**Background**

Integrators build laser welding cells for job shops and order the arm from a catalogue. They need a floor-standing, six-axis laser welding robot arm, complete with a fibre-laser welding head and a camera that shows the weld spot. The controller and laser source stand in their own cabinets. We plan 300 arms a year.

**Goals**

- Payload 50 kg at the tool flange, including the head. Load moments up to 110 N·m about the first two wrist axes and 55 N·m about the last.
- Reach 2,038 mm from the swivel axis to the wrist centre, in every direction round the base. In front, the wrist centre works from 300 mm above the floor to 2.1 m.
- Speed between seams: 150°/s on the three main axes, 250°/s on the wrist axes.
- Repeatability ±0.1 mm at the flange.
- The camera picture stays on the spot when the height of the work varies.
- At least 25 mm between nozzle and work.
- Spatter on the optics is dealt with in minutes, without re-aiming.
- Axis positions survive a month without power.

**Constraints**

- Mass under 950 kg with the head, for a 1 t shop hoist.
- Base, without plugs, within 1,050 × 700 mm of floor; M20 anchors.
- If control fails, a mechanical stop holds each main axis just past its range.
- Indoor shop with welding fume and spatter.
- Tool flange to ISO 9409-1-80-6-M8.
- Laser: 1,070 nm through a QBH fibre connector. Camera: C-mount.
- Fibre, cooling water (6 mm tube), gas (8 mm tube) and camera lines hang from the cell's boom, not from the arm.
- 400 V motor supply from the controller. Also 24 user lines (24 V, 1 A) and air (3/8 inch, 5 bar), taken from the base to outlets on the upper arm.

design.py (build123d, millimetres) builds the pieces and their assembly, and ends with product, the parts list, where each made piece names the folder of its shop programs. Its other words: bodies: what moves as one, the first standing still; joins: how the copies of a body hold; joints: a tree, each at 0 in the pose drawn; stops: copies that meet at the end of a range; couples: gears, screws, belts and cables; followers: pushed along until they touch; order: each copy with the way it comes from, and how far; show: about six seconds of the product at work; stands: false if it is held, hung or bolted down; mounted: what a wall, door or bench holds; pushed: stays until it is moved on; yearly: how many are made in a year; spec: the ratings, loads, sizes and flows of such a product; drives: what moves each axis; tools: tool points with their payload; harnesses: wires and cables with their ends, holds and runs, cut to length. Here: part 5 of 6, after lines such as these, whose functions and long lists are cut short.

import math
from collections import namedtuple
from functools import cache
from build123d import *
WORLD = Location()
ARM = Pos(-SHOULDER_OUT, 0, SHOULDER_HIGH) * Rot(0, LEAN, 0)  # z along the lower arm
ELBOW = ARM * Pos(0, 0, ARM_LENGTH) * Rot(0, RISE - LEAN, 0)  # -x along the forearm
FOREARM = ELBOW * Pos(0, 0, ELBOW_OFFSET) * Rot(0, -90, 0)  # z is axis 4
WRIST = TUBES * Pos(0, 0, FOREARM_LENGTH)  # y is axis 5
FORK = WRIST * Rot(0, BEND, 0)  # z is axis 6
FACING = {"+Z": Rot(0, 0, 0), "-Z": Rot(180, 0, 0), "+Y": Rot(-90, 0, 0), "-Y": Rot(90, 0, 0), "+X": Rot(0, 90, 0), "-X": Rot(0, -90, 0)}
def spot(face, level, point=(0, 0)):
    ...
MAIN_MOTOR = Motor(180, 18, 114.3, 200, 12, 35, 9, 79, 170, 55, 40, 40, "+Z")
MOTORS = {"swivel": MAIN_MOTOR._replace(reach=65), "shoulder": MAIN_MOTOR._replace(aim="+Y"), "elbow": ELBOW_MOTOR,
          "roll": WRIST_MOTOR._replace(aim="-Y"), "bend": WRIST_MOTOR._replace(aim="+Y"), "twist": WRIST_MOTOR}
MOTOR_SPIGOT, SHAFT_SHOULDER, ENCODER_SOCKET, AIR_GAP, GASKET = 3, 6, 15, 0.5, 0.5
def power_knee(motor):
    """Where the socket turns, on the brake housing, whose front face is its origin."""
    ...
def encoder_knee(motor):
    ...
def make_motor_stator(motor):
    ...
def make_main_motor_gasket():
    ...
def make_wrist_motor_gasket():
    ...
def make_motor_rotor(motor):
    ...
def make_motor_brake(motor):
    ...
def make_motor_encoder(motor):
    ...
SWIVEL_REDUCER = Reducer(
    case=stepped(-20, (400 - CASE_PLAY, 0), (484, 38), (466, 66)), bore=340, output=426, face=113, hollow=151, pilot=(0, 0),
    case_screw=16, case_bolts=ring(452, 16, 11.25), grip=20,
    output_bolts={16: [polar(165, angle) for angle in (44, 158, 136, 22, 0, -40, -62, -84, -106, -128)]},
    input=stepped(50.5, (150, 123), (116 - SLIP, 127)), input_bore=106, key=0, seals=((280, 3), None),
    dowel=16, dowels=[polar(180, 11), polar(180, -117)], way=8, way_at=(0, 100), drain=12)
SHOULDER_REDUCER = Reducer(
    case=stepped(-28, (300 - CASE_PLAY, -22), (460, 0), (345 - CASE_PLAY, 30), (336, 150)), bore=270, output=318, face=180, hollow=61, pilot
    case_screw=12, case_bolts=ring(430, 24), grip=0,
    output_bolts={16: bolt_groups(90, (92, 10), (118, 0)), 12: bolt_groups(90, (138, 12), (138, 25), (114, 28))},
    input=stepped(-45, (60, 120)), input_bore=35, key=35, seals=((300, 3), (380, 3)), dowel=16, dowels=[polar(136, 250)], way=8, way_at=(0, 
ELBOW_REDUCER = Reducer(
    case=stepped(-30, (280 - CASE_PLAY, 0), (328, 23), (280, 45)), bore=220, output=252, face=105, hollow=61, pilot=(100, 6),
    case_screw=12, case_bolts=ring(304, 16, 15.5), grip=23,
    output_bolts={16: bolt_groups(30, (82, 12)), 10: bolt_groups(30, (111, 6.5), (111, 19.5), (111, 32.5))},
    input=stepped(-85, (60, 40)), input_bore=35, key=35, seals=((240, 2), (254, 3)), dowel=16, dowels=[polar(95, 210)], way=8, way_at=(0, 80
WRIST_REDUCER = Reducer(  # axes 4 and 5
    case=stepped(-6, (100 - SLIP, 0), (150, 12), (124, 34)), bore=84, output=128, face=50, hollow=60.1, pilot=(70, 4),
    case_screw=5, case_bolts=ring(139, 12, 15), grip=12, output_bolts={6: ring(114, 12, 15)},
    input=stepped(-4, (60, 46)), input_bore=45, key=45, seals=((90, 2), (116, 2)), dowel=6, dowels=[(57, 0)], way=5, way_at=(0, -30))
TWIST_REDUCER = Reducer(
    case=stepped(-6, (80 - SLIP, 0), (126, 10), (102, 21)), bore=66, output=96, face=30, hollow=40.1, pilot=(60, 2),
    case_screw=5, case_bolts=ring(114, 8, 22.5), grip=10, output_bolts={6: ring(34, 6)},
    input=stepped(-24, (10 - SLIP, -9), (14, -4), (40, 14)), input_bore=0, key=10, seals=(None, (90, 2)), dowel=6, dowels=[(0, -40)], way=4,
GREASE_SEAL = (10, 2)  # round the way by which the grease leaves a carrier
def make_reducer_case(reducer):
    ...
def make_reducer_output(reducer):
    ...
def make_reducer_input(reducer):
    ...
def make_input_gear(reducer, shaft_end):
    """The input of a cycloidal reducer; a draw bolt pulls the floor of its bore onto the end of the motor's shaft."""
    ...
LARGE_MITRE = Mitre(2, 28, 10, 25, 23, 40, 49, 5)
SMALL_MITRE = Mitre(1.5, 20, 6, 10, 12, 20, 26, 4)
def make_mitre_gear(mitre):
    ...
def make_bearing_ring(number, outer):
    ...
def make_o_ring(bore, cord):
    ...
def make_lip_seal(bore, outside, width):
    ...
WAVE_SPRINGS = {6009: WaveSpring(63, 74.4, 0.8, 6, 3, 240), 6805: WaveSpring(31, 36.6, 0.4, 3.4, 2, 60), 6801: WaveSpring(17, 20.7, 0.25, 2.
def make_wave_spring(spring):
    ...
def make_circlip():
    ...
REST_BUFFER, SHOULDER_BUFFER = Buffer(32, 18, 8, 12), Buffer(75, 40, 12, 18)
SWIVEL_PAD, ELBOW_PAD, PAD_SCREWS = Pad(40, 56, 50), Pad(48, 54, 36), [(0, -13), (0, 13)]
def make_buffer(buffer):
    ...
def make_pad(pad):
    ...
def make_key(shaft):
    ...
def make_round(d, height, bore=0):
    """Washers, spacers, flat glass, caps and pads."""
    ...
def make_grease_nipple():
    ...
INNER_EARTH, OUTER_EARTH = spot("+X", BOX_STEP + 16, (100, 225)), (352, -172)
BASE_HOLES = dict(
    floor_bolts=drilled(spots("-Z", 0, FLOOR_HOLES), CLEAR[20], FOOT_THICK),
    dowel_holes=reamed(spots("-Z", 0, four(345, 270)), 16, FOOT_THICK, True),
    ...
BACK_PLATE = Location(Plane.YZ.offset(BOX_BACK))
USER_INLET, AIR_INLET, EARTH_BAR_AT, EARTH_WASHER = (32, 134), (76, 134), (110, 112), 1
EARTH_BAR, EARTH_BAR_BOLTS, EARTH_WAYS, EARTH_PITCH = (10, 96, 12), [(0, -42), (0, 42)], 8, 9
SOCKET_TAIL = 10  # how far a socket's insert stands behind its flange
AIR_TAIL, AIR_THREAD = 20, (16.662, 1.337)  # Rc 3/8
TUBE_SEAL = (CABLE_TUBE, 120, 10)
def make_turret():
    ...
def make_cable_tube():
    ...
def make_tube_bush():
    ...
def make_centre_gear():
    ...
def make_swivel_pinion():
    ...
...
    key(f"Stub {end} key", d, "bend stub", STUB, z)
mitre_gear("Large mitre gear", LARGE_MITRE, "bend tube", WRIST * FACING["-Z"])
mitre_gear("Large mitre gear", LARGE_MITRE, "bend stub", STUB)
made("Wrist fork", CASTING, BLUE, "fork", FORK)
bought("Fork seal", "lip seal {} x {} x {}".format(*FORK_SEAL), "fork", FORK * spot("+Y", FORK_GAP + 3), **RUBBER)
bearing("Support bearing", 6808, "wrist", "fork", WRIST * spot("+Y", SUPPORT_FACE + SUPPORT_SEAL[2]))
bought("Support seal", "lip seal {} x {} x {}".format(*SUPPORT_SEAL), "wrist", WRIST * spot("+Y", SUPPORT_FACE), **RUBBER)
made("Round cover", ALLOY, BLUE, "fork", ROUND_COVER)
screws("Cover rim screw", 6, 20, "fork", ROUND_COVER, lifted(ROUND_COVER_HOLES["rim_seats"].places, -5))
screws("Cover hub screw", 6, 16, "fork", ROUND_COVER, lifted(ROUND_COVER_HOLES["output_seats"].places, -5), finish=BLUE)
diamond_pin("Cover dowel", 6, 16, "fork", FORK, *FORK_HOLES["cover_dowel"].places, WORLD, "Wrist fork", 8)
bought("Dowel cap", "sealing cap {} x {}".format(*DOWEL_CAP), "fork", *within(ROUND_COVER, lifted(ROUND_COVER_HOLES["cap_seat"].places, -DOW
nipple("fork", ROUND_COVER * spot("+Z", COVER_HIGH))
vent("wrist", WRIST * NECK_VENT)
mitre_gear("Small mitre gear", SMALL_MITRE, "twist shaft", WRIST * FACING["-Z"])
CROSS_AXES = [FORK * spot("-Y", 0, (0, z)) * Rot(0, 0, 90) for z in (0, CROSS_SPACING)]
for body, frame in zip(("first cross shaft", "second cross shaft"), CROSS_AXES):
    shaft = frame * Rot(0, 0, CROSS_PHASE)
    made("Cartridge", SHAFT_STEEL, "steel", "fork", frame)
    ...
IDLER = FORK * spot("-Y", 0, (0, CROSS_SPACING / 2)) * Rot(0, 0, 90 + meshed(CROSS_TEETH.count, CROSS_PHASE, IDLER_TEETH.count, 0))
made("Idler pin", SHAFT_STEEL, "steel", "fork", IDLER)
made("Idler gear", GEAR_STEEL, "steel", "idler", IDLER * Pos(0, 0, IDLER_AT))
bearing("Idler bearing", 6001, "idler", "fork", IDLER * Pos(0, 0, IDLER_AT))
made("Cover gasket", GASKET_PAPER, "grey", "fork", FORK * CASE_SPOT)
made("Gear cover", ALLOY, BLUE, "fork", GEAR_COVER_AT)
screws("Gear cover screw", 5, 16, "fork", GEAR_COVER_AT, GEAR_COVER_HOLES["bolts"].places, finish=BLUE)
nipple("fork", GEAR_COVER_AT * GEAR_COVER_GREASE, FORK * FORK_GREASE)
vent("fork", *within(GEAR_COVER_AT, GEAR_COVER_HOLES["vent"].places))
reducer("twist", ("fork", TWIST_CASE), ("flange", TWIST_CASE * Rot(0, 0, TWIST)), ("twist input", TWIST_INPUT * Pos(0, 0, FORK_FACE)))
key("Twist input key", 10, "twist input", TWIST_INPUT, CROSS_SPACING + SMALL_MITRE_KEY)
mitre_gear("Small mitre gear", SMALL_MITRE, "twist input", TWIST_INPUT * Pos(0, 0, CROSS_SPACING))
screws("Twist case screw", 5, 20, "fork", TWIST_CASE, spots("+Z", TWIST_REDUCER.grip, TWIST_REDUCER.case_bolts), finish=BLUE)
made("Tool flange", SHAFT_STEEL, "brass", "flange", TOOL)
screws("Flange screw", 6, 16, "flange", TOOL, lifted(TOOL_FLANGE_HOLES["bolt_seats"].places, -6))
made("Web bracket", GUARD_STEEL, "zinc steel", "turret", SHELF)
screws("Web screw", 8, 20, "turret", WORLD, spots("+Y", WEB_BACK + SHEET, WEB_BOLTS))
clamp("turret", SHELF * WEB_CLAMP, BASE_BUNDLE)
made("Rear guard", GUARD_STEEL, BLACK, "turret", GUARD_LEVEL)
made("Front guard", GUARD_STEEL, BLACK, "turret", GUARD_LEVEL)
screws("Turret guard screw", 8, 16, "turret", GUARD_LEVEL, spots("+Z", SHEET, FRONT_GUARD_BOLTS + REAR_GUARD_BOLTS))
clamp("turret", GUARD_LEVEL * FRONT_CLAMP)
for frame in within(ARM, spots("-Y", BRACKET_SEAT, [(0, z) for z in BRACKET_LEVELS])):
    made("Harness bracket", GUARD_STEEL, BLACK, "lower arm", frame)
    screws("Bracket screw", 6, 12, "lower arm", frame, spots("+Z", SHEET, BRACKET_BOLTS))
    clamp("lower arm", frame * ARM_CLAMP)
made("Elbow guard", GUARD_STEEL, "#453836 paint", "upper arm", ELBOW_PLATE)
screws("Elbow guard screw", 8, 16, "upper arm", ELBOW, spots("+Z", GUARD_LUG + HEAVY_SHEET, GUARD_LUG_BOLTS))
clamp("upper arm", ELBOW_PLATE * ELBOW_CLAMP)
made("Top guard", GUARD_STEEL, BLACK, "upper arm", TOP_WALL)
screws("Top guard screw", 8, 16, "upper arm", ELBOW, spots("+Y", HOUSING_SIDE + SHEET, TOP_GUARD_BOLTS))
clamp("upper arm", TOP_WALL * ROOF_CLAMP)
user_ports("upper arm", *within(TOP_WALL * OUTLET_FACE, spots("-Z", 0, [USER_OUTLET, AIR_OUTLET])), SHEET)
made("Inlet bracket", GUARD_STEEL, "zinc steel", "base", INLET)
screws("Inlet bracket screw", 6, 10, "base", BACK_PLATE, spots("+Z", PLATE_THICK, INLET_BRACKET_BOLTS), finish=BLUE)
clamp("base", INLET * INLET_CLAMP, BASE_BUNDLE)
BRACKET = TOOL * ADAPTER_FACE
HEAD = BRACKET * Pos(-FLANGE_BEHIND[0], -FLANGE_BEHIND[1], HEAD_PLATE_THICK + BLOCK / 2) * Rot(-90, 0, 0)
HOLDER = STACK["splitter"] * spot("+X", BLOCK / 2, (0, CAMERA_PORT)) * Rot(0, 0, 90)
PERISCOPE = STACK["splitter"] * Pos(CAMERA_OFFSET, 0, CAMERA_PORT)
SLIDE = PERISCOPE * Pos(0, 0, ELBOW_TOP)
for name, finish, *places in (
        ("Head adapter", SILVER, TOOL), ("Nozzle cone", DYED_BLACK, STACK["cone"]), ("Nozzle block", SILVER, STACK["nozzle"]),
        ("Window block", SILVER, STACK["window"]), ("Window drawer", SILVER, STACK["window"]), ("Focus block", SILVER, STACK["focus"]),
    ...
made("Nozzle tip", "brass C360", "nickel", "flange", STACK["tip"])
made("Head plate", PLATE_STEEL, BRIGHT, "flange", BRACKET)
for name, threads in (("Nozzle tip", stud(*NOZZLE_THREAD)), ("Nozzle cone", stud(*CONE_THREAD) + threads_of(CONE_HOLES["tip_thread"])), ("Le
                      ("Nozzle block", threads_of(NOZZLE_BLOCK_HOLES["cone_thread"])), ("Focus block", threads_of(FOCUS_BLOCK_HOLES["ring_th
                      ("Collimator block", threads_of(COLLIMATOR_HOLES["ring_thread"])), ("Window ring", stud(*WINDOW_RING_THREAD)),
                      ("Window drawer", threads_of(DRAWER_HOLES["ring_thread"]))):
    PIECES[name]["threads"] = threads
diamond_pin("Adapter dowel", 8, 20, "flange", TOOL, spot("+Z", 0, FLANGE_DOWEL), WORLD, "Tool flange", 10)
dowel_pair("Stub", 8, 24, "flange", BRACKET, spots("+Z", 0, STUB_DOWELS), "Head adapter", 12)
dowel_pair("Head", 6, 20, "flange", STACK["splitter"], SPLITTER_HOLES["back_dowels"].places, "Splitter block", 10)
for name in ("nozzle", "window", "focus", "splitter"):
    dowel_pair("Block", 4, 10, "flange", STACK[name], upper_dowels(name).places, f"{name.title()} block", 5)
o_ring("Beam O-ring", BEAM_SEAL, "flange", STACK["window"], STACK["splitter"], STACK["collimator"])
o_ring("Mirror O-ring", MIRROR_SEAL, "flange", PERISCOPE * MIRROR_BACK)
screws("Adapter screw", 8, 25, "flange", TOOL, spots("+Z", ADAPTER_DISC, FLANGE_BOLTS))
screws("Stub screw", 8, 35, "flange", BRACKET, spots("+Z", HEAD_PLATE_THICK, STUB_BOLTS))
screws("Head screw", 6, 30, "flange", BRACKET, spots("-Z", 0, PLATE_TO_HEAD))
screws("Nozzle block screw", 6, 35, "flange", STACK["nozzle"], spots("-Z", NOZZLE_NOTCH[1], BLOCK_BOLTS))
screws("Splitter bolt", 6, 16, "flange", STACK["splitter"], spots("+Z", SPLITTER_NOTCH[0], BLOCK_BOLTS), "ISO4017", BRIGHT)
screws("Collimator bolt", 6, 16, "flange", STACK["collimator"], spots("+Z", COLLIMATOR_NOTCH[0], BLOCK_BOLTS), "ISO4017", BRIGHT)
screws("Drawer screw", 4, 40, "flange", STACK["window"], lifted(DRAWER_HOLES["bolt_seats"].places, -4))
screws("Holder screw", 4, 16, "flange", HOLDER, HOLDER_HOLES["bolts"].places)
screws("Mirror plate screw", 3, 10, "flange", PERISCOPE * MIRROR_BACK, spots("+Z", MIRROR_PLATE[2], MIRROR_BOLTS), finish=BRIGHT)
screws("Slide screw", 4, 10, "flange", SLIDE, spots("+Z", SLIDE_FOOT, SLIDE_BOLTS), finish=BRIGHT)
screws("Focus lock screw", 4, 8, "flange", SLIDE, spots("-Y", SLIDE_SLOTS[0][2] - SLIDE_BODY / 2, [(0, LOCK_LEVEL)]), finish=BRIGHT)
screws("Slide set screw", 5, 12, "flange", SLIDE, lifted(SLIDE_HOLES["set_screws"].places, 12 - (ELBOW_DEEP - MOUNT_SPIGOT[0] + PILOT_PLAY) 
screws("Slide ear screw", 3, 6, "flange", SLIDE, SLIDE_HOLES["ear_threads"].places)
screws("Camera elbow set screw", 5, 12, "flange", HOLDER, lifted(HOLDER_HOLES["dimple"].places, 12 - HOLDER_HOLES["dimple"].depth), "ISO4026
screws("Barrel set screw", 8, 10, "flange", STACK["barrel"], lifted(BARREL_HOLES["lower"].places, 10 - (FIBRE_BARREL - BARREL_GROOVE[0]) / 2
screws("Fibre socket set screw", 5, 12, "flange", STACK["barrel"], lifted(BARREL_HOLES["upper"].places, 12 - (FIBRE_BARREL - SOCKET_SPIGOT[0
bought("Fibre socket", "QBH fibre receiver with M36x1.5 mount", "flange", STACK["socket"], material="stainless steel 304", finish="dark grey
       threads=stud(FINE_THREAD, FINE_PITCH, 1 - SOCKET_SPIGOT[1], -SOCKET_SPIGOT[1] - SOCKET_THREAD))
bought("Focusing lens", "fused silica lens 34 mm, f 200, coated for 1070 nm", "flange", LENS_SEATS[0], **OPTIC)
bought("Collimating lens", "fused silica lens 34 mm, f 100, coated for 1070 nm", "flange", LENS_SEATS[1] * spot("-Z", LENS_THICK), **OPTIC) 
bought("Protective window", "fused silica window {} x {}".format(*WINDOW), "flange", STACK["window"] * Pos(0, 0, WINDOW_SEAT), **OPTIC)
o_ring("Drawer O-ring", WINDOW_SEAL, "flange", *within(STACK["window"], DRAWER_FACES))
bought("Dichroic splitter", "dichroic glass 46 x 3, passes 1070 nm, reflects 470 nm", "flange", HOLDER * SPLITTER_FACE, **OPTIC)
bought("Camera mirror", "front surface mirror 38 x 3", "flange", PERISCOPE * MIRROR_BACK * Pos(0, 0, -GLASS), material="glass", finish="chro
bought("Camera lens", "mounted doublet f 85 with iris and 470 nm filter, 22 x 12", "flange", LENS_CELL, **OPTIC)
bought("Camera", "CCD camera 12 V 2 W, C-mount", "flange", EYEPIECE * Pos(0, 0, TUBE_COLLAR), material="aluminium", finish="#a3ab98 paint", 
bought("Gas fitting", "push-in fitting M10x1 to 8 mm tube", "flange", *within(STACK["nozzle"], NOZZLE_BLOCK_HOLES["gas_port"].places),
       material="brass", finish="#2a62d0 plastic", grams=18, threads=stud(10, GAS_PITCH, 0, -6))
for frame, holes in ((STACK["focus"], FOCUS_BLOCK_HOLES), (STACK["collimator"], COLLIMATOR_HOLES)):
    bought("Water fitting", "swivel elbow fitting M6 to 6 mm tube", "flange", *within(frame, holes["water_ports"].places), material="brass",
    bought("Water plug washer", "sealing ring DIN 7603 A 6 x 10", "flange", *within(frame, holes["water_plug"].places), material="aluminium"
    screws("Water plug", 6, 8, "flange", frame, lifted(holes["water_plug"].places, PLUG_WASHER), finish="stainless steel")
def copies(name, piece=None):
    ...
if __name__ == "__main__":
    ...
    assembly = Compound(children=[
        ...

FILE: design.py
        *copies("Swivel output O-ring", make_o_ring(*SWIVEL_REDUCER.seals[0])),  # Swivel output O-ring
        *copies("Cable tube", make_cable_tube()),  # Cable tube
        *copies("Tube bush", make_tube_bush()),  # Tube bush
        *copies("Centre gear", make_centre_gear()),  # Centre gear
        *copies("Centre gear screw"),  # Centre gear screw
        *copies("Centre gear bearing outer", make_bearing_ring(6824, outer=True)),  # Centre gear bearing outer
        *copies("Centre gear bearing inner", make_bearing_ring(6824, outer=False)),  # Centre gear bearing inner
        *copies("Swivel case screw"),  # Swivel case screw
        *copies("Turret", make_turret()),  # Turret
        *copies("Tube seal", make_lip_seal(*TUBE_SEAL)),  # Tube seal
        *copies("Turret screw"),  # Turret screw
        *copies("Grease nipple", make_grease_nipple()),  # Grease nipple
        *copies("Vent plug"),  # Vent plug
        *copies("Main motor gasket", make_main_motor_gasket()),  # Main motor gasket
        *copies("Swivel stator", make_motor_stator(MOTORS["swivel"])),  # Swivel stator
        *copies("Swivel rotor", make_motor_rotor(MOTORS["swivel"])),  # Swivel rotor

        *copies("Swivel brake", make_motor_brake(MOTORS["swivel"])),  # Swivel brake
        *copies("Swivel encoder", make_motor_encoder(MOTORS["swivel"])),  # Swivel encoder
        *copies("Swivel motor screw"),  # Swivel motor screw
        *copies("Swivel motor key", make_key(35)),  # Swivel motor key
        *copies("Swivel pinion", make_swivel_pinion()),  # Swivel pinion
        *copies("Swivel pinion washer", make_end_washer(35)),  # Swivel pinion washer
        *copies("Swivel pinion bolt"),  # Swivel pinion bolt
        *copies("Shoulder reducer case", make_reducer_case(SHOULDER_REDUCER)),  # Shoulder reducer case
        *copies("Shoulder reducer output", make_reducer_output(SHOULDER_REDUCER)),  # Shoulder reducer output
        *copies("Shoulder reducer input", make_input_gear(SHOULDER_REDUCER, shaft_end("shoulder"))),  # Shoulder reducer input
        *copies("Shoulder dowel"),  # Shoulder dowel
        *copies("Shoulder output O-ring", make_o_ring(*SHOULDER_REDUCER.seals[0])),  # Shoulder output O-ring
        *copies("Shoulder case O-ring", make_o_ring(*SHOULDER_REDUCER.seals[1])),  # Shoulder case O-ring
        *copies("Motor plate", make_motor_plate()),  # Motor plate
        *copies("Shoulder case screw"),  # Shoulder case screw
        *copies("Shoulder stator", make_motor_stator(MOTORS["shoulder"])),  # Shoulder stator
        *copies("Shoulder rotor", make_motor_rotor(MOTORS["shoulder"])),  # Shoulder rotor
        *copies("Shoulder brake", make_motor_brake(MOTORS["shoulder"])),  # Shoulder brake
        *copies("Shoulder encoder", make_motor_encoder(MOTORS["shoulder"])),  # Shoulder encoder
        *copies("Shoulder motor screw"),  # Shoulder motor screw
        *copies("Shoulder motor key", make_key(35)),  # Shoulder motor key
        *copies("Input gear bolt"),  # Input gear bolt
        *copies("Lower arm", make_lower_arm()),  # Lower arm
        *copies("Shoulder hub screw M16"),  # Shoulder hub screw M16
        *copies("Shoulder hub screw M12"),  # Shoulder hub screw M12
        *copies("Elbow hub screw M16"),  # Elbow hub screw M16
        *copies("Elbow hub screw M10"),  # Elbow hub screw M10
        *copies("Grease way O-ring", make_o_ring(*GREASE_SEAL)),  # Grease way O-ring
        *copies("Shoulder buffer", make_buffer(SHOULDER_BUFFER)),  # Shoulder buffer
        *copies("Elbow reducer case", make_reducer_case(ELBOW_REDUCER)),  # Elbow reducer case
        *copies("Elbow reducer output", make_reducer_output(ELBOW_REDUCER)),  # Elbow reducer output
        *copies("Elbow reducer input", make_input_gear(ELBOW_REDUCER, shaft_end("elbow"))),  # Elbow reducer input
        *copies("Elbow dowel"),  # Elbow dowel
        *copies("Elbow output O-ring", make_o_ring(*ELBOW_REDUCER.seals[0])),  # Elbow output O-ring
        *copies("Elbow case O-ring", make_o_ring(*ELBOW_REDUCER.seals[1])),  # Elbow case O-ring
        *copies("Elbow housing", make_elbow_housing()),  # Elbow housing
        *copies("Elbow case screw"),  # Elbow case screw
        *copies("Stop sector", make_stop_sector()),  # Stop sector
        *copies("Sector screw"),  # Sector screw
        *copies("Sector dowel"),  # Sector dowel
        *copies("Sector diamond pin"),  # Sector diamond pin
        *copies("Elbow buffer", make_pad(ELBOW_PAD)),  # Elbow buffer
        *copies("Elbow stator", make_motor_stator(MOTORS["elbow"])),  # Elbow stator
        *copies("Elbow rotor", make_motor_rotor(MOTORS["elbow"])),  # Elbow rotor
        *copies("Elbow brake", make_motor_brake(MOTORS["elbow"])),  # Elbow brake
        *copies("Elbow encoder", make_motor_encoder(MOTORS["elbow"])),  # Elbow encoder
        *copies("Elbow motor screw"),  # Elbow motor screw
        *copies("Elbow motor key", make_key(35)),  # Elbow motor key
        *copies("Stop pad", make_buffer(REST_BUFFER)),  # Stop pad
        *copies("Forearm", make_forearm()),  # Forearm
        *copies("Forearm screw"),  # Forearm screw
        *copies("Forearm O-ring", make_o_ring(*ROOT_SEAL)),  # Forearm O-ring
        *copies("Forearm dowel"),  # Forearm dowel
        *copies("Wrist motor gasket", make_wrist_motor_gasket()),  # Wrist motor gasket
        *copies("Roll stator", make_motor_stator(MOTORS["roll"])),  # Roll stator
        *copies("Roll rotor", make_motor_rotor(MOTORS["roll"])),  # Roll rotor
        *copies("Roll brake", make_motor_brake(MOTORS["roll"])),  # Roll brake
        *copies("Roll encoder", make_motor_encoder(MOTORS["roll"])),  # Roll encoder
        *copies("Roll motor screw"),  # Roll motor screw
        *copies("Roll motor key", make_key(19)),  # Roll motor key
        *copies("Roll pinion", make_roll_pinion()),  # Roll pinion
        *copies("Roll pinion washer", make_end_washer(19)),  # Roll pinion washer
        *copies("Roll pinion bolt"),  # Roll pinion bolt
        *copies("Roll wheel", make_roll_wheel()),  # Roll wheel
        *copies("Roll wheel set screw"),  # Roll wheel set screw
        *copies("Roll tube", make_roll_tube()),  # Roll tube
        *copies("Roll tube rear key", make_key(45)),  # Roll tube rear key
        *copies("Roll tube front key", make_key(45)),  # Roll tube front key
        *copies("Bend stator", make_motor_stator(MOTORS["bend"])),  # Bend stator
        *copies("Bend rotor", make_motor_rotor(MOTORS["bend"])),  # Bend rotor
        *copies("Bend brake", make_motor_brake(MOTORS["bend"])),  # Bend brake
        *copies("Bend encoder", make_motor_encoder(MOTORS["bend"])),  # Bend encoder
        *copies("Bend motor screw"),  # Bend motor screw
        *copies("Bend motor key", make_key(19)),  # Bend motor key
        *copies("Bend pinion", make_bend_pinion()),  # Bend pinion
        *copies("Bend pinion washer", make_end_washer(19)),  # Bend pinion washer
        *copies("Bend pinion bolt"),  # Bend pinion bolt
        *copies("Bend wheel", make_bend_wheel()),  # Bend wheel
        *copies("Bend wheel set screw"),  # Bend wheel set screw
        *copies("Bend tube", make_bend_tube()),  # Bend tube
        *copies("Bend tube rear key", make_key(25)),  # Bend tube rear key
        *copies("Bend tube front key", make_key(25)),  # Bend tube front key
        *copies("Twist stator", make_motor_stator(MOTORS["twist"])),  # Twist stator
        *copies("Twist rotor", make_motor_rotor(MOTORS["twist"])),  # Twist rotor
        *copies("Twist brake", make_motor_brake(MOTORS["twist"])),  # Twist brake
        *copies("Twist encoder", make_motor_encoder(MOTORS["twist"])),  # Twist encoder
        *copies("Twist motor screw"),  # Twist motor screw
        *copies("Twist motor key", make_key(19)),  # Twist motor key
        *copies("Twist pinion", make_twist_pinion()),  # Twist pinion
        *copies("Twist pinion washer", make_end_washer(19)),  # Twist pinion washer
        *copies("Twist pinion bolt"),  # Twist pinion bolt
        *copies("Twist wheel", make_twist_wheel()),  # Twist wheel
        *copies("Twist wheel set screw"),  # Twist wheel set screw
        *copies("Twist shaft", make_twist_shaft()),  # Twist shaft
        *copies("Twist shaft rear key", make_key(12)),  # Twist shaft rear key
        *copies("Twist shaft front key", make_key(10)),  # Twist shaft front key
        *copies("Roll tube bearing outer", make_bearing_ring(6009, outer=True)),  # Roll tube bearing outer
        *copies("Roll tube bearing inner", make_bearing_ring(6009, outer=False)),  # Roll tube bearing inner
        *copies("Bend tube bearing outer", make_bearing_ring(6805, outer=True)),  # Bend tube bearing outer
        *copies("Bend tube bearing inner", make_bearing_ring(6805, outer=False)),  # Bend tube bearing inner
        *copies("Neck bearing outer", make_bearing_ring(6005, outer=True)),  # Neck bearing outer
        *copies("Neck bearing inner", make_bearing_ring(6005, outer=False)),  # Neck bearing inner
        *copies("Twist shaft bearing outer", make_bearing_ring(6801, outer=True)),  # Twist shaft bearing outer
        *copies("Twist shaft bearing inner", make_bearing_ring(6801, outer=False)),  # Twist shaft bearing inner
        *copies("Steady bearing outer", make_bearing_ring(6701, outer=True)),  # Steady bearing outer
        *copies("Steady bearing inner", make_bearing_ring(6701, outer=False)),  # Steady bearing inner
        *copies("Steady spacer", make_steady_spacer()),  # Steady spacer
        *copies("Roll tube wave spring", make_wave_spring(WAVE_SPRINGS[6009])),  # Roll tube wave spring
        *copies("Bend tube wave spring", make_wave_spring(WAVE_SPRINGS[6805])),  # Bend tube wave spring
        *copies("Twist shaft wave spring", make_wave_spring(WAVE_SPRINGS[6801])),  # Twist shaft wave spring
        *copies("Circlip washer", make_spacer("Circlip washer")),  # Circlip washer
        *copies("Roll tube circlip", make_circlip()),  # Roll tube circlip
        *copies("Roll wheel spacer", make_spacer("Roll wheel spacer")),  # Roll wheel spacer
        *copies("Roll reducer spacer", make_spacer("Roll reducer spacer")),  # Roll reducer spacer
        *copies("Bend wheel spacer", make_spacer("Bend wheel spacer")),  # Bend wheel spacer
        *copies("Neck spacer", make_spacer("Neck spacer")),  # Neck spacer
        *copies("Twist shaft spacer", make_spacer("Twist shaft spacer")),  # Twist shaft spacer
        *copies("Roll reducer case", make_reducer_case(WRIST_REDUCER)),  # Roll reducer case
        *copies("Roll reducer output", make_reducer_output(WRIST_REDUCER)),  # Roll reducer output
        *copies("Roll reducer input", make_reducer_input(WRIST_REDUCER)),  # Roll reducer input
        *copies("Roll dowel"),  # Roll dowel
        *copies("Roll output O-ring", make_o_ring(*WRIST_REDUCER.seals[0])),  # Roll output O-ring
        *copies("Roll case O-ring", make_o_ring(*WRIST_REDUCER.seals[1])),  # Roll case O-ring
        *copies("Roll case screw"),  # Roll case screw
        *copies("Wrist housing", make_wrist_housing()),  # Wrist housing
        *copies("Wrist screw"),  # Wrist screw
        *copies("Nose cap", make_round(*NOSE_CAP)),  # Nose cap
        *copies("Bend reducer case", make_reducer_case(WRIST_REDUCER)),  # Bend reducer case
        *copies("Bend reducer output", make_reducer_output(WRIST_REDUCER)),  # Bend reducer output
        *copies("Bend reducer input", make_reducer_input(WRIST_REDUCER)),  # Bend reducer input
        *copies("Bend dowel"),  # Bend dowel
        *copies("Bend output O-ring", make_o_ring(*WRIST_REDUCER.seals[0])),  # Bend output O-ring
        *copies("Bend case O-ring", make_o_ring(*WRIST_REDUCER.seals[1])),  # Bend case O-ring
        *copies("Bend case screw"),  # Bend case screw
        *copies("Bend stub", make_bend_stub()),  # Bend stub
        *copies("Stub shim", make_spacer("Stub shim")),  # Stub shim
        *copies("Bend stub washer", make_end_washer(45)),  # Bend stub washer
        *copies("Bend stub bolt"),  # Bend stub bolt
        *copies("Stub gear key", make_key(25)),  # Stub gear key
        *copies("Stub reducer key", make_key(45)),  # Stub reducer key
        *copies("Large mitre gear", make_mitre_gear(LARGE_MITRE)),  # Large mitre gear
        *copies("Large mitre gear set screw"),  # Large mitre gear set screw
        *copies("Wrist fork", make_wrist_fork()),  # Wrist fork
        *copies("Fork seal", make_lip_seal(*FORK_SEAL)),  # Fork seal
        *copies("Support bearing outer", make_bearing_ring(6808, outer=True)),  # Support bearing outer
        *copies("Support bearing inner", make_bearing_ring(6808, outer=False)),  # Support bearing inner
        *copies("Support seal", make_lip_seal(*SUPPORT_SEAL)),  # Support seal
        *copies("Round cover", make_round_cover()),  # Round cover
        *copies("Cover rim screw"),  # Cover rim screw
        *copies("Cover hub screw"),  # Cover hub screw
        *copies("Cover dowel"),  # Cover dowel
        *copies("Dowel cap", make_round(*DOWEL_CAP)),  # Dowel cap
        *copies("Small mitre gear", make_mitre_gear(SMALL_MITRE)),  # Small mitre gear
        *copies("Small mitre gear set screw"),  # Small mitre gear set screw
        *copies("Cartridge", make_cartridge()),  # Cartridge
        *copies("Cartridge screw"),  # Cartridge screw
        *copies("Cross bearing outer", make_bearing_ring(6001, outer=True)),  # Cross bearing outer
        *copies("Cross bearing inner", make_bearing_ring(6001, outer=False)),  # Cross bearing inner
        *copies("Cross shaft", make_cross_shaft()),  # Cross shaft
        *copies("Cross spacer", make_spacer("Cross spacer")),  # Cross spacer
        *copies("Cross key", make_key(10)),  # Cross key
        *copies("Cross gear", make_cross_gear()),  # Cross gear
        *copies("Cross gear washer", make_end_washer(10)),  # Cross gear washer
        *copies("Cross gear bolt"),  # Cross gear bolt
        *copies("Idler pin", make_idler_pin()),  # Idler pin
        *copies("Idler gear", make_idler_gear()),  # Idler gear
        *copies("Idler bearing outer", make_bearing_ring(6001, outer=True)),  # Idler bearing outer
        *copies("Idler bearing inner", make_bearing_ring(6001, outer=False)),  # Idler bearing inner
        *copies("Cover gasket", make_cover_gasket()),  # Cover gasket
        *copies("Gear cover", make_gear_cover()),  # Gear cover
        *copies("Gear cover screw"),  # Gear cover screw
        *copies("Twist reducer case", make_reducer_case(TWIST_REDUCER)),  # Twist reducer case
        *copies("Twist reducer output", make_reducer_output(TWIST_REDUCER)),  # Twist reducer output
        *copies("Twist reducer input", make_reducer_input(TWIST_REDUCER)),  # Twist reducer input
        *copies("Twist dowel"),  # Twist dowel
        *copies("Twist case O-ring", make_o_ring(*TWIST_REDUCER.seals[1])),  # Twist case O-ring
        *copies("Twist input key", make_key(10)),  # Twist input key
        *copies("Twist case screw"),  # Twist case screw
        *copies("Tool flange", make_tool_flange()),  # Tool flange
        *copies("Flange screw"),  # Flange screw
        *copies("Web bracket", make_web_bracket()),  # Web bracket
        *copies("Web screw"),  # Web screw
        *copies("Harness clamp", make_harness_clamp()),  # Harness clamp
        *copies("Clamp screw"),  # Clamp screw
        *copies("Base clamp liner", make_clamp_liner(BASE_BUNDLE)),  # Base clamp liner
        *copies("Arm clamp liner", make_clamp_liner(ARM_BUNDLE)),  # Arm clamp liner
        *copies("Rear guard", make_rear_guard()),  # Rear guard
        *copies("Front guard", make_front_guard()),  # Front guard
        *copies("Turret guard screw"),  # Turret guard screw
        *copies("Harness bracket", make_harness_bracket()),  # Harness bracket
        *copies("Bracket screw"),  # Bracket screw
        *copies("Elbow guard", make_elbow_guard()),  # Elbow guard
        *copies("Elbow guard screw"),  # Elbow guard screw
        *copies("Top guard", make_top_guard()),  # Top guard
        *copies("Top guard screw"),  # Top guard screw
        *copies("Inlet bracket", make_inlet_bracket()),  # Inlet bracket
        *copies("Inlet bracket screw"),  # Inlet bracket screw
        *copies("Head adapter", make_head_adapter()),  # Head adapter
        *copies("Head plate", make_head_plate()),  # Head plate
        *copies("Nozzle cone", make_nozzle_cone()),  # Nozzle cone
        *copies("Nozzle block", make_nozzle_block()),  # Nozzle block
        *copies("Window block", make_window_block()),  # Window block
        *copies("Window drawer", make_window_drawer()),  # Window drawer
        *copies("Focus block", make_focus_block()),  # Focus block
        *copies("Splitter block", make_splitter_block()),  # Splitter block
        *copies("Collimator block", make_collimator_block()),  # Collimator block
        *copies("Fibre barrel", make_fibre_barrel()),  # Fibre barrel
        *copies("Lens ring", make_lens_ring()),  # Lens ring
        *copies("Splitter holder", make_splitter_holder()),  # Splitter holder
        *copies("Spacer ring", make_spacer_ring()),  # Spacer ring
        *copies("Camera elbow", make_camera_elbow()),  # Camera elbow
        *copies("Mirror plate", make_mirror_plate()),  # Mirror plate
        *copies("Focus slide", make_focus_slide()),  # Focus slide
        *copies("Focus tube", make_focus_tube()),  # Focus tube
        *copies("Camera mount", make_camera_mount()),  # Camera mount
        *copies("Window ring", make_window_ring()),  # Window ring
        *copies("Nozzle tip", make_nozzle_tip()),  # Nozzle tip
        *copies("Adapter dowel"),  # Adapter dowel
        *copies("Stub dowel"),  # Stub dowel
        *copies("Stub diamond pin"),  # Stub diamond pin
        *copies("Head dowel"),  # Head dowel
        *copies("Head diamond pin"),  # Head diamond pin
        *copies("Block dowel"),  # Block dowel
        *copies("Block diamond pin"),  # Block diamond pin
        *copies("Beam O-ring", make_o_ring(*BEAM_SEAL)),  # Beam O-ring
        *copies("Mirror O-ring", make_o_ring(*MIRROR_SEAL)),  # Mirror O-ring
        *copies("Adapter screw"),  # Adapter screw
        *copies("Stub screw"),  # Stub screw
        *copies("Head screw"),  # Head screw
        *copies("Nozzle block screw"),  # Nozzle block screw
        *copies("Splitter bolt"),  # Splitter bolt
        *copies("Collimator bolt"),  # Collimator bolt
        *copies("Drawer screw"),  # Drawer screw
        *copies("Holder screw"),  # Holder screw
        *copies("Mirror plate screw"),  # Mirror plate screw
        *copies("Slide screw"),  # Slide screw
        *copies("Focus lock screw"),  # Focus lock screw
        *copies("Slide set screw"),  # Slide set screw
        *copies("Slide ear screw"),  # Slide ear screw
        *copies("Camera elbow set screw"),  # Camera elbow set screw
        *copies("Barrel set screw"),  # Barrel set screw
        *copies("Fibre socket set screw"),  # Fibre socket set screw
        *copies("Fibre socket", make_fibre_socket()),  # Fibre socket
        *copies("Focusing lens", make_lens()),  # Focusing lens
        *copies("Collimating lens", make_lens()),  # Collimating lens
        *copies("Protective window", make_round(WINDOW[0] - 0.1, WINDOW[1])),  # Protective window
        *copies("Drawer O-ring", make_o_ring(*WINDOW_SEAL)),  # Drawer O-ring
        *copies("Dichroic splitter", make_round(46, GLASS)),  # Dichroic splitter
        *copies("Camera mirror", make_round(MIRROR, GLASS)),  # Camera mirror
        *copies("Camera lens", make_round(CAMERA_LENS[0] - 0.1, CAMERA_LENS[1])),  # Camera lens
        *copies("Camera", make_camera()),  # Camera
        *copies("Gas fitting", make_fitting(10, 8, angled=False)),  # Gas fitting
        *copies("Water fitting", make_fitting(6, 6, angled=True)),  # Water fitting
        *copies("Water plug washer", make_round(10, PLUG_WASHER, 6.2)),  # Water plug washer
        *copies("Water plug"),  # Water plug
    ])

# ================================================================ joints, joins and order of assembly
def every(name, first=1, last=None):
    return [f"{name}-{k}" for k in range(first, (last or len(PLACES[name])) + 1)]


def first(name):
    return name if name.rpartition("-")[2].isdigit() else f"{name}-1"


def place_of(copy):
    name, _, number = copy.rpartition("-")
    return PLACES[name][int(number) - 1]


def way(frame, face="+Z"):
    return Plane(frame * FACING[face]).z_dir


def hinge(name, on, moves, frame, face="+Z", **facts):
    return {"name": name, "type": "hinge", "on": on, "moves": moves, "at": frame.position, "axis": way(frame, face), **facts}


def spins(body, on, copy):
    return hinge(body, on, body, place_of(first(copy)))


def mesh(follows, drive, ratio, follower, driver):
    return {"follows": follows, "drive": drive, "ratio": ratio, "between": [first(follower), first(driver)]}


def reduces(follows, axis, sign):
    return {**mesh(follows, axis, sign * DRIVES[axis].ratio, f"{axis.title()} reducer input", f"{axis.title()} reducer output"), "unit": True}


def put(what, face=None, travel=0):
    """One step: the copies come in along an axis of the first one's own frame."""
    what = what if isinstance(what, list) else every(what) if what in PLACES else [what]
    return {"put": what, **({"from": way(place_of(what[0]), face), "travel": travel} if face else {})}


def drive_in(name, start=1, last=None):
    return put(every(name, start, last), "+Z", SCREWS[name][2] + 4)


def swing_in(name, frame):
    """Screws on a circle about the frame's axis that are brought in from outside it."""
    offsets = [(frame.inverse() * where).position for where in PLACES[name]]
    return [{"put": [copy], "path": [way(frame) * (SCREWS[name][2] + 7), way(frame, "+X") * 3 * p.X + way(frame, "+Y") * 3 * p.Y]} for copy, p in zip(every(name), offsets)]


def close_clamp(n):
    """The clamp under the top guard's roof comes in along the harness."""
    frame = place_of(f"Harness clamp-{n}")
    return [{"put": [LINERS[n - 1]], "in_place": "opened"},
            *[{"put": what, "path": [way(frame) * 12, way(frame, "-Y") * 150]} if n == 6 else put(what, "+Z", 12)
              for what in ([f"Harness clamp-{n}"], every("Clamp screw", 2 * n - 1, 2 * n))]]


def press_in(name, start=1, last=None):
    return put(every(name, start, last), "+Z", (DOWELS | DIAMOND_PINS)[name][1] + 4)


def press_pins(name, number=1):
    return [press_in(pin, number, number) for pin in (f"{name} dowel", f"{name} diamond pin") if pin in PLACES]


def rings(name, number=1):
    return [f"{name} outer-{number}", f"{name} inner-{number}"]


def group(name, steps, frame, face, travel):
    return [{"group": name, "steps": steps}, {"put": [f"@{name}"], "from": way(frame, face), "travel": travel}]


def reducer_steps(axis):
    name = axis.title()
    parts = ("case", "output") if DRIVES[axis].reducer.key == MAIN_MOTOR.shaft else ("case", "output", "input")
    return [put([f"{name} reducer {part}-1" for part in parts]), *press_pins(name),
            *[put(f"{name} {part} O-ring", face, 20) for part, face in (("output", "+Z"), ("case", "-Z")) if f"{name} {part} O-ring" in PLACES]]


def key_on(key_copy, gear, face, travel):
    name, _, number = first(gear).rpartition("-")
    return [put(key_copy, "+Z", 10), put(first(gear), face, travel), drive_in(f"{name} set screw", int(number), int(number))]


def bolt_on(name, number=1):
    return [put(f"{name} washer-{number}", "+Z", 20), drive_in(f"{name} bolt", number, number)]


def fit_motor(axis):
    name = axis.title()
    steps = [put([f"{name} {part}-1" for part in ("stator", "rotor", "brake", "encoder")]), put(MOTOR_GASKETS[axis], "+Z", 90), put(f"{name} motor key", "+Z", 10)]
    if f"{name} pinion" in PLACES:
        steps, travel = [*steps, put(f"{name} pinion", "+Z", 80), *bolt_on(f"{name} pinion")], 100
    else:
        number = 1 + (axis == "elbow")
        steps, travel = [*steps, put(f"{name} reducer input", "+Z", 80), drive_in("Input gear bolt", number, number)], 200
    return [*group(f"{axis} motor", steps, MOTOR_AT[axis], "-Z", travel), drive_in(f"{name} motor screw")]


def fit_cross_shaft(n):
    """Each inner ring is pressed on while the shaft's other end stands on the anvil, so that no force goes through the balls."""
    shaft = [put(f"Cross shaft-{n}"), put(rings("Cross bearing", 2 * n), "+Z", 30)]
    steps = [put(f"Cartridge-{n}"), *group(f"shaft with bearing {n}", shaft, CROSS_AXES[n - 1], "+Z", 60), put(rings("Cross bearing", 2 * n - 1), "-Z", 30),
             put(f"Cross spacer-{2 * n - 1}", "-Z", 20), *key_on(f"Cross key-{2 * n - 1}", f"Small mitre gear-{n + 1}", "-Z", 20),
             put(f"Cross spacer-{2 * n}", "+Z", 25), put(f"Cross key-{2 * n}", "+Z", 10)]
    return [*group(f"cross shaft {n}", steps, CROSS_AXES[n - 1], "+Z", 80), drive_in("Cartridge screw", 4 * n - 3, 4 * n), put(f"Cross gear-{n}", "+Z", 30), *bolt_on("Cross gear", n)]


def close_ports(inlet, outlet):
    return [put(f"Grease nipple-{inlet}", "+Z", 10), drive_in("Vent plug", outlet, outlet)]


def fit_user_ports(n):
    return [put(f"User socket-{n}", "+Z", 20), drive_in("User socket screw", 4 * n - 3, 4 * n), put(f"Air union-{n}", "+Z", 25), put(f"Union nut-{n}", "-Z", 20)]


def from_the_side(name, frame):
    """Hexagon bolts that slide into their pockets and drop into their holes."""
    return [{"put": [copy], "path": [way(frame) * 16.5, way(frame, "+Y") * math.copysign(25, y)]} for copy, (_, y) in zip(every(name), BLOCK_BOLTS)]


NECK_STEPS = [
    put("Wrist housing"), put(rings("Support bearing"), "-Z", 20), put("Support seal", "-Z", 15),
    *group("long shafts", [
        put("Bend tube"), put(rings("Neck bearing"), "+Z", 45), put("Neck spacer", "+Z", 30),
        *key_on("Bend tube front key", "Large mitre gear-1", "-Z", 30),
        *group("twist shaft", [put("Twist shaft"), put(rings("Twist shaft bearing", 2), "+Z", 30), put("Twist shaft spacer-2", "+Z", 25),
                               *key_on("Twist shaft front key", "Small mitre gear-1", "-Z", 20)], WRIST, "+Z", 850)],
        WRIST, "+Z", 920),
    put("Nose cap", "+Z", 15), drive_in("Vent plug", 5, 5)]
WRIST_STEPS = [
    *group("fork", [put("Wrist fork"), put("Fork seal", "+Z", 40), put("Idler pin", "+Z", 40), press_in("Cover dowel")], FORK, "+Z", 220),
    *group("bend reducer", [*reducer_steps("bend"), *group("stub", [
        put("Bend stub"), put("Stub shim", "+Z", 45), put("Stub reducer key", "+Z", 10), *key_on("Stub gear key", "Large mitre gear-2", "-Z", 30)], STUB, "-Z", 60),
        *bolt_on("Bend stub")], STUB, "+Z", 80),
    drive_in("Bend case screw"), put("Round cover", "+Z", 30), drive_in("Cover hub screw"), drive_in("Cover rim screw"), put("Dowel cap", "+Z", 10), put("Grease nipple-7", "+Z", 10),
    *fit_cross_shaft(1), *fit_cross_shaft(2),
    *group("idler", [put("Idler gear"), put(rings("Idler bearing"), "-Z", 15)], IDLER, "+Z", 25),
    put("Cover gasket", "+Z", 10), put("Gear cover", "+Z", 10), drive_in("Gear cover screw"), *close_ports(8, 6),
    *group("twist reducer", [*reducer_steps("twist"), *key_on("Twist input key", "Small mitre gear-4", "-Z", 20)], FORK, "+Z", 40),
    drive_in("Twist case screw"), *close_ports(9, 7), put("Tool flange", "+Z", 10), drive_in("Flange screw")]
FOREARM_STEPS = [
    put("Forearm"),
    *group("roll tube", [put("Roll tube"), put(rings("Roll tube bearing", 2), "+Z", 70),
                         *[put(name, "+Z", 60) for name in ("Circlip washer", "Roll tube circlip", "Roll reducer spacer")], put("Roll tube front key", "+Z", 10)], FOREARM, "+Z", 580),
    put("Roll tube wave spring", "-Z", 50), put(rings("Roll tube bearing"), "-Z", 45), *group("roll reducer", reducer_steps("roll"), FOREARM, "+Z", 60), drive_in("Roll case screw"),
    *group("neck", NECK_STEPS, FOREARM, "+Z", 680), *swing_in("Wrist screw", FOREARM), *close_ports(6, 4), *WRIST_STEPS,
    put("Bend tube wave spring", "-Z", 60), put(rings("Bend tube bearing"), "-Z", 60), put(rings("Steady bearing"), "-Z", 235), put("Steady spacer", "-Z", 230),
    put("Twist shaft wave spring", "-Z", 35), put(rings("Twist shaft bearing"), "-Z", 35),
    *[put(first(name), "-Z", 75) for name in ("Roll wheel spacer", "Bend wheel spacer", "Twist shaft spacer")],
    *[step for axis, (name, _) in LONG_SHAFTS.items() for step in key_on(f"{name} rear key", f"{axis.title()} wheel", "-Z", 75)]]
CAMERA_STEPS = [
    put("Camera elbow"), put("Mirror O-ring", "+Z", 10),
    *group("mirror", [put("Mirror plate"), put("Camera mirror", "-Z", 10)], PERISCOPE * MIRROR_BACK, "+Z", 10), drive_in("Mirror plate screw"),
    put("Focus slide", "+Z", 10), drive_in("Slide screw"), drive_in("Slide ear screw"),
    *group("lens cell", [put("Focus tube"), put("Camera lens", "-Z", 20)], SLIDE, "+Z", 65), drive_in("Focus lock screw"),
    *group("camera", [put("Camera mount"), put("Camera", "+Z", 10)], SLIDE, "+Z", 20), drive_in("Slide set screw", 1, 1), drive_in("Slide set screw", 2)]
HEAD_STEPS = [
    put("Nozzle block"), *press_pins("Block", 1), put("Beam O-ring-1", "+Z", 10), put("Window block", "+Z", 10), *press_pins("Block", 2),
    put("Focus block", "+Z", 10), drive_in("Nozzle block screw"), put("Focusing lens", "+Z", 25), put("Lens ring-1", "+Z", 20), put("Nozzle cone", "-Z", 15), put("Nozzle tip", "-Z", 15),
    *group("drawer", [put("Window drawer"), put("Protective window", "+Z", 15), put("Window ring", "+Z", 15), *[put(copy, "+Z", 10) for copy in every("Drawer O-ring")]], HEAD, "+X", 75),
    drive_in("Drawer screw"), *press_pins("Block", 3), put("Beam O-ring-2", "+Z", 10), put("Splitter block", "+Z", 10), *from_the_side("Splitter bolt", HEAD),
    *press_pins("Head"), *press_pins("Block", 4), put("Beam O-ring-3", "+Z", 10),
    *group("splitter", [put("Splitter holder"), put("Dichroic splitter", "+Z", 10)], HOLDER, "+Z", 75), drive_in("Holder screw"), put("Spacer ring", "+Z", 25),
    put("Collimator block", "+Z", 10), *from_the_side("Collimator bolt", HEAD), put("Collimating lens", "-Z", 25), put("Lens ring-2", "+Z", 20),
    put("Fibre barrel", "+Z", 30), *[drive_in("Barrel set screw", n, n) for n in (1, 2, 3)], put("Fibre socket", "+Z", 30), drive_in("Fibre socket set screw"),
    put("Gas fitting", "+Z", 10), put("Water fitting", "+Z", 10), put("Water plug washer", "+Z", 5), drive_in("Water plug"),
    *group("camera arm", CAMERA_STEPS, HOLDER, "+Z", 20), drive_in("Camera elbow set screw")]
ORDER = [
    put("Base"), put("Anchor stud", "+Z", 40), put("Floor washer", "+Z", 45), put("Anchor nut", "+Z", 45),
    put("Earth lock washer", "+Z", 170), put("Earth screw", "+Z", 180), put("Earth bolt washer", "+Z", 10), drive_in("Earth bolt"), drive_in("Box screw"),
    put("Glide disc", "+Z", 180), put("Glide disc washer", "+Z", 10), drive_in("Glide disc screw"),
    *group("swivel reducer", [*reducer_steps("swivel"), put("Cable tube", "-Z", 210), put("Tube bush-1", "+Z", 30)], WORLD, "+Z", 40), drive_in("Swivel case screw"),
    *group("swivel stop", [put("Pawl block"), put("Stop pawl", "+Y", 95), press_in("Pawl pin"), put("Swivel buffer", "-Y", 60), drive_in("Buffer screw", 1, 2), drive_in("Buffer screw", 3, 4)],
           WORLD, "+Z", 110), drive_in("Pawl block screw"),
    put("Centre gear", "+Z", 70), drive_in("Centre gear screw"), put(rings("Centre gear bearing"), "+Z", 50),
    *group("turret", [put("Turret"), put("Tube seal", "+Z", 70)], WORLD, "+Z", 90), drive_in("Turret screw"), put("Tube bush-2", "+Z", 30), *close_ports(1, 1),
    put("Web bracket", "+Y", 10), drive_in("Web screw"), put("Rear guard", "+Z", 10), put("Front guard", "+Z", 10), drive_in("Turret guard screw"),
    *group("shoulder reducer", reducer_steps("shoulder"), SHOULDER, "-Z", 200), put("Motor plate", "+Z", 30), drive_in("Shoulder case screw"), put("Grease nipple-2", "+Z", 10),
    *fit_motor("shoulder"), *fit_motor("swivel"),
    *group("lower arm", [put("Lower arm"), put("Grease way O-ring", "+Z", 30), *[put(copy, "+Z", 22) for copy in every("Shoulder buffer")]], ARM, "-Y", 150),
    drive_in("Shoulder hub screw M16"), drive_in("Shoulder hub screw M12"), put("Grease nipple-3", "+Z", 10),
    *group("elbow", [put("Elbow housing"), *group("elbow reducer", reducer_steps("elbow"), ELBOW_CASE, "+Z", 100), drive_in("Elbow case screw"), *press_pins("Sector"),
                     *group("elbow stop", [put("Stop sector"), put("Elbow buffer-1", "+Z", 15), drive_in("Buffer screw", 5, 6), put("Elbow buffer-2", "+Z", 15), drive_in("Buffer screw", 7)],
                            SECTOR, "+Z", 100), drive_in("Sector screw"),
                     put("Stop pad", "+Z", 15), press_in("Forearm dowel"), *close_ports(5, 3)], ELBOW, "+Y", 90),
    drive_in("Elbow hub screw M16"), drive_in("Elbow hub screw M10"), *close_ports(4, 2), *fit_motor("elbow"),
    put("Forearm O-ring", "+Z", 10), *group("forearm", FOREARM_STEPS, FOREARM, "+Z", 220), *swing_in("Forearm screw", FOREARM),
    *fit_motor("roll"), *fit_motor("bend"), *fit_motor("twist"),
    put("Harness bracket", "+Z", 10), drive_in("Bracket screw"), put("Elbow guard", "+Y", 10), drive_in("Elbow guard screw"),
    *group("top guard", [put("Top guard"), *fit_user_ports(2)], ELBOW, "+Y", 10), drive_in("Top guard screw"),
    *[step for n in range(1, 7) for step in close_clamp(n)],
    *group("connector plate", [put("Connector plate"), put("Power socket", "+Z", 15), put("Encoder socket", "+Z", 15), drive_in("Socket screw"), *fit_user_ports(1),
                               put("Earth bar", "+Z", 10), drive_in("Earth bar screw"), put("Board spacer", "+Z", 10), put("Battery board", "+Z", 10), drive_in("Board screw"),
                               put("Inlet bracket", "-X", 30), drive_in("Inlet bracket screw"), *close_clamp(7)], BACK_PLATE, "+Z", 230),
    drive_in("Plate screw"),
    press_in("Adapter dowel"), put("Head adapter", "+Z", 15), drive_in("Adapter screw"), *press_pins("Stub"), put("Head plate", "+Z", 15), drive_in("Stub screw"),
    *group("head", HEAD_STEPS, BRACKET, "+Z", 30), drive_in("Head screw")]

SEATED = [  # bearing, its number, what holds its outer ring, what its inner ring sits on; None where that ring floats
    ("Centre gear bearing", 1, "Turret", "Centre gear"), ("Roll tube bearing", 1, None, "Roll tube"), ("Roll tube bearing", 2, "Forearm", "Roll tube"),
    ("Bend tube bearing", 1, None, "Bend tube"), ("Neck bearing", 1, "Wrist housing", "Bend tube"), ("Twist shaft bearing", 1, None, "Twist shaft"),
    ("Steady bearing", 1, None, "Twist shaft"), ("Twist shaft bearing", 2, "Bend tube", "Twist shaft"), ("Support bearing", 1, "Wrist housing", None),
    ("Idler bearing", 1, "Idler gear", "Idler pin"), *[("Cross bearing", k, f"Cartridge-{(k + 1) // 2}", f"Cross shaft-{(k + 1) // 2}") for k in (1, 2, 3, 4)]]
# Fixed inner rings, and the idler's outer ring, are pressed on ground seats. The other fixed outer rings sit in H7 bores with a retaining compound that a puller breaks.
# Dowels, lip seals, the tube's bushes and the caps are sold oversize, and are drawn at their nominal size
JOINS = [
    *[[copy, first(holder), join] for name, number, *holders in SEATED
      for copy, holder, join in zip(rings(name, number), holders, ("press" if name == "Idler bearing" else "glue", "press")) if holder],
    *[[first(a), first(b), "press"] for a, b in (
        *PRESSED, ("Cable tube", "Swivel reducer output"), ("Tube bush-1", "Cable tube"), ("Tube bush-2", "Cable tube"), ("Tube seal", "Turret"),
        ("Fork seal", "Wrist fork"), ("Support seal", "Wrist housing"), ("Nose cap", "Wrist housing"), ("Dowel cap", "Round cover"), ("Idler pin", "Wrist fork"))],
    *[[first(a), first(b), "glue"] for a, b in (("Dichroic splitter", "Splitter holder"), ("Camera mirror", "Mirror plate"), ("Camera lens", "Focus tube"))],
    ["Roll tube circlip-1", "Roll tube-1", "snap"]]

# ================================================================ wiring
# All supplies come from the controller's cabinet, whose stop circuit cuts the amplifiers and the brake supply:
#   motors 400 V, three phases, one amplifier each: 16, 16 and 12 A, and 2.5 A for each wrist axis, twice that at peak; by one module of the power socket a motor
#   brakes 24 V, 1 A and 0.4 A, one output each; two more wires from that module to the motor's plug
#   earth by the power socket's leading contact to the earth bar, and from there to each motor and to the base
#   encoders 5 V, 0.15 A each, and a serial pair; by the encoder socket and one screened cable each, whose screen has a contact at both ends
#   turn counters 3.6 V, 0.03 mA each, from the battery board to the encoder socket, where the controller watches it, and on as that cable's third pair
#   user lines 24 V, 1 A each, in four screened cables, and air at 5 bar, from the base to the outlets on the elbow
#   the head's fibre, water, gas and video come from the laser's own cabinet, and hang from the cell's boom
def end_at(copy, by, where, **facts):
    return {"on": first(copy), "by": by, "at": where.position, "out": way(where), **facts}


def insert_of(socket, on, by, **facts):
    return end_at(on, by, place_of(socket) * spot("-Z", -SOCKET_TAIL), drawn=socket, fitted_in_place=True, **facts)


def led(frame, *points):
    return [(frame * Pos(*point)).position for point in points]


def breakout(frame, at, along):
    return {"at": led(frame, at)[0], "along": (led(frame, along)[0] - frame.position).normalized()}


def sleeved(*via, cover="grey sleeve"):
    return {"via": list(via), "cover": cover}


def lead(*via):
    return sleeved(*via, cover="sleeve")


POWER_WAYS = ENCODER_WAYS = 7  # contacts an axis
EARTH_CONTACT = POWER_WAYS * len(MOTORS) + 1
ENDS = {"power": insert_of("Power socket-1", "Connector plate", f"heavy-duty {EARTH_CONTACT}", amps=40, mm2=6, keyed="by its housing, size 24 B"),
        "signals": insert_of("Encoder socket-1", "Connector plate", "heavy-duty 42", amps=10, keyed="by its housing, size 10 B"),
        "user in": insert_of("User socket-1", "Connector plate", "M23 28"), "user out": insert_of("User socket-2", "Top guard", "M23 28"),
        "air in": end_at("Air union-1", "fitting", place_of("Air union-1") * spot("-Z", -AIR_TAIL)),
        "air out": end_at("Air union-2", "fitting", place_of("Air union-2") * spot("-Z", -AIR_TAIL)),
        "earth bar": end_at("Earth bar", "ferrule", EARTH * Pos(0, 0, EARTH_BAR[2]), row=way(EARTH, "-Y"), pitch=EARTH_PITCH),
        "earth": end_at("Earth screw", "ring M6", INNER_EARTH * spot("+X", 0, (0, EARTH_WASHER)), row=way(INNER_EARTH)),
        "cells": {"board": "Battery board-1", "ref": "J1"}}
WIRES = [["PE", f"power.{EARTH_CONTACT}", "earth bar.7", "4 mm2 green-yellow flex"], ["PE", "earth bar.8", "earth.1", "4 mm2 green-yellow flex"]]
USER_COLOURS = "white brown green yellow grey pink".split()
SIGNAL_CABLE = {"kind": "6x0.25 screened robot cable 600 V, twisted pairs", "d": 6.1}
CABLES = [{"kind": "PU hose 10x6.5", "d": 10, "from": "air in", "to": "air out"}]
for k in range(4):
    cores = [[f"USER{pin}", str(pin), str(pin), colour, 1] for pin, colour in enumerate(USER_COLOURS, 6 * k + 1)]
    CABLES.append({**SIGNAL_CABLE, "from": "user in", "to": "user out", "cores": [*cores, ["SCREEN", str(25 + k), str(25 + k), "screen", 0]]})
for k, (axis, size) in enumerate(MOTORS.items()):
    name, amps = axis.title(), DRIVES[axis].amps
    plug, copper, brake = {16: ("M40 6", 4, 1), 12: ("M23 6", 2.5, 1), 2.5: ("M17 6", 0.75, 0.4)}[amps]
    ENDS[f"{axis} motor"] = end_at(f"{name} brake", plug, place_of(f"{name} brake-1") * power_knee(size) * Pos(0, 0, size.socket), keyed=f"by its insert's coding {k % 3 + 1}")
    ENDS[f"{axis} encoder"] = end_at(f"{name} encoder", "M12 12", place_of(f"{name} encoder-1") * encoder_knee(size) * Pos(0, 0, ENCODER_SOCKET),
                                     keyed=f"pin {9 + k % 4} is left out, and its cavity plugged")
    power = [(f"U{k + 1}", "brown", amps), (f"V{k + 1}", "black", amps), (f"W{k + 1}", "grey", amps), ("PE", "green-yellow", 0), (f"BRAKE{k + 1}", "white", brake), ("BRAKE0V", "blue", brake)]
    serial = [("+5V", "red", 0.15), ("0V", "black", 0.15), (f"DATA{k + 1}+", "blue", 0.02), (f"DATA{k + 1}-", "white", 0.02),
              (f"BAT{k + 1}", "orange", 0), ("GND", "brown", 0), ("SCREEN", "screen", 0)]
    WIRES += [[net, f"earth bar.{k + 1}" if net == "PE" else f"power.{POWER_WAYS * k + pin}", f"{axis} motor.{pin}", f"{copper if pin <= 4 else 0.75} mm2 {colour} flex 600 V", load]
              for pin, (net, colour, load) in enumerate(power, 1)]
    CABLES.append({**SIGNAL_CABLE, "from": "signals", "to": f"{axis} encoder",
                   "cores": [[net, str(ENCODER_WAYS * k + pin), str(pin), colour, load] for pin, (net, colour, load) in enumerate(serial, 1)]})
    WIRES += [[f"BAT{k + 1}", f"cells.{2 * k + 1}", f"signals.{ENCODER_WAYS * k + 5}", "AWG24 orange flex 600 V"],
              ["GND", f"cells.{2 * k + 2}", f"signals.{ENCODER_WAYS * k + 6}", "AWG24 brown flex 600 V"]]

SLEEVE_NECK = 30  # the sleeve is unbroken: through each clamp it is gathered down to the bundle under a heat-shrink cuff, which the liner grips
HOLDS = {"box": breakout(WORLD, (335, 42, 76), (-1, 0, 0)), "turret": breakout(WORLD, (235, 95, 455), (0, 5, -2)), "shoulder": breakout(WORLD, (-110, 285, 510), (-1, 0, 1)),
         "elbow": breakout(ELBOW, (-25, 165, 240), (4, 0, -4))}
for n, (where, liner) in enumerate(zip(PLACES["Harness clamp"], LINERS), 1):
    HOLDS[f"clamp {n}"] = {"by": liner, **breakout(where, (0, 0, BUNDLE / 2), (0, 1, 0)), "after": f"Harness clamp-{n}"}
    for name, y in [(f"before {n}", -SLEEVE_NECK)] * (n != 7) + [(f"past {n}", SLEEVE_NECK)] * (n != 6):
        HOLDS[name] = breakout(where, (0, y, BUNDLE / 2), (0, 1, 0))
TRUNK = "grey sleeve 54"
RUNS = [
    sleeved("power", 215, "box", cover="ties"), sleeved("signals", 175, "box", cover="ties"), sleeved("cells", 170, "signals", cover="braid"),
    ["user in", 170, "box"], ["air in", 165, "box"], sleeved("earth bar", 170, "box", cover="ties"), sleeved("box", 50, "clamp 7"),
    ["earth bar", 430, [420, 110, 160], [430, 60, 225], [380, 30, 190], [345, 80, 165], "earth"],  # long enough for the plate to come right out
    # Axis 1 twists the wires, greased and loose in their sleeve, over a coil on the glide disc, which also pays out when the plate is drawn.
    sleeved("past 7", 1045, [200, 62, 66], [120, 105, 54], [0, 135, 50], [-95, 100, 50], [-130, 15, 52], [-90, -45, 72], [-25, -28, 125], [0, 0, 230], [0, 0, 360],
            [22, 2, 455], [70, 6, 498], "before 1", cover="grey sleeve 42"),
    *[sleeved(name, SLEEVE_NECK, f"clamp {name[-1]}", cover="grey shrink") for name in HOLDS if name.startswith(("before", "past"))],
    sleeved("clamp 1", 155, [215, 35, 490], "turret"),
    lead("turret", 285, [225, 180, 400], [150, 200, 385], "swivel motor"), ["turret", 260, [205, 145, 445], [125, 130, 485], "swivel encoder"],
    sleeved("turret", 535, [205, 215, 400], [100, 285, 390], [-20, 290, 425], "shoulder"), lead("shoulder", 145, "shoulder motor"), ["shoulder", 175, "shoulder encoder"],
    sleeved("past 1", 540, [220, -22, 475], [270, -105, 415], [270, -220, 385], [195, -318, 400], "before 2", cover=TRUNK),
    sleeved("past 2", 737, [-80, -345, 505], [-159, -350, 513], [-229, -355, 549], [-263, -360, 622], *led(ARM, (20, -370, 54), (5, -370, 140)), "before 3", cover=TRUNK),
    sleeved("past 3", 143, "before 4", cover=TRUNK),
    sleeved("past 4", 560, *led(ARM, (8, -372, 600), (25, -372, 693), (15, -370, 783)), *led(ELBOW, (-45, -366, -15), (-140, -364, 35)), "before 5", cover=TRUNK),
    sleeved("past 5", 470, *led(ELBOW, (-252, -325, 200), (-232, -225, 280), (-186, -112, 345)), "before 6", cover=TRUNK),
    lead("clamp 6", 160, *led(ELBOW, (-70, 24, 364), (-32, -5, 352)), "user out"), ["clamp 6", 220, *led(ELBOW, (-40, 50, 374)), "air out"],
    sleeved("clamp 6", 265, *led(ELBOW, (-85, 60, 362), (-70, 125, 325)), "elbow"),
    lead("elbow", 235, "elbow motor"), ["elbow", 225, "elbow encoder"], lead("elbow", 170, "twist motor"), ["elbow", 225, "twist encoder"],
    lead("elbow", 335, *led(ELBOW, (70, 185, 210), (165, 170, 275)), "bend motor"), ["elbow", 360, *led(ELBOW, (80, 185, 200), (195, 165, 270)), "bend encoder"],
    lead("elbow", 520, *led(ELBOW, (100, 135, 130), (180, 50, 80), (185, -60, 70)), "roll motor"),
    ["elbow", 565, *led(ELBOW, (110, 140, 130), (210, 50, 85), (220, -70, 90)), "roll encoder"]]
HARNESSES = [{"name": "Arm", "after": "Top guard screw-1", "ends": ENDS, "holds": HOLDS, "runs": RUNS, "wires": WIRES, "cables": CABLES}]

WELD = [(1.6, 15.5, -84, -1.5, 105.5, 11.5, -126.5), (0.4, 15.5, -92, -1, 108, 18.5, -130.5),
        (0.6, 5, -89.5, -6.5, 97.5, 24, -127.5), (0.6, -6, -90, -6.5, 86.5, 27, -123.5), (0.6, -16.5, -92.5, -0.5, 75.5, 29.5, -117.5), (0.6, -26, -98, 11.5, 65, 31.5, -109),
        (0.4, -26, -90.5, 11.5, 63.5, 29, -102), (1.8, -170, 0, 0, 0, 0, 0)]

product = {
    "name": "Six-axis laser welding robot",
    "yearly": 300,
    "pieces": PIECES,
    "bodies": BODIES,
    "joins": JOINS,
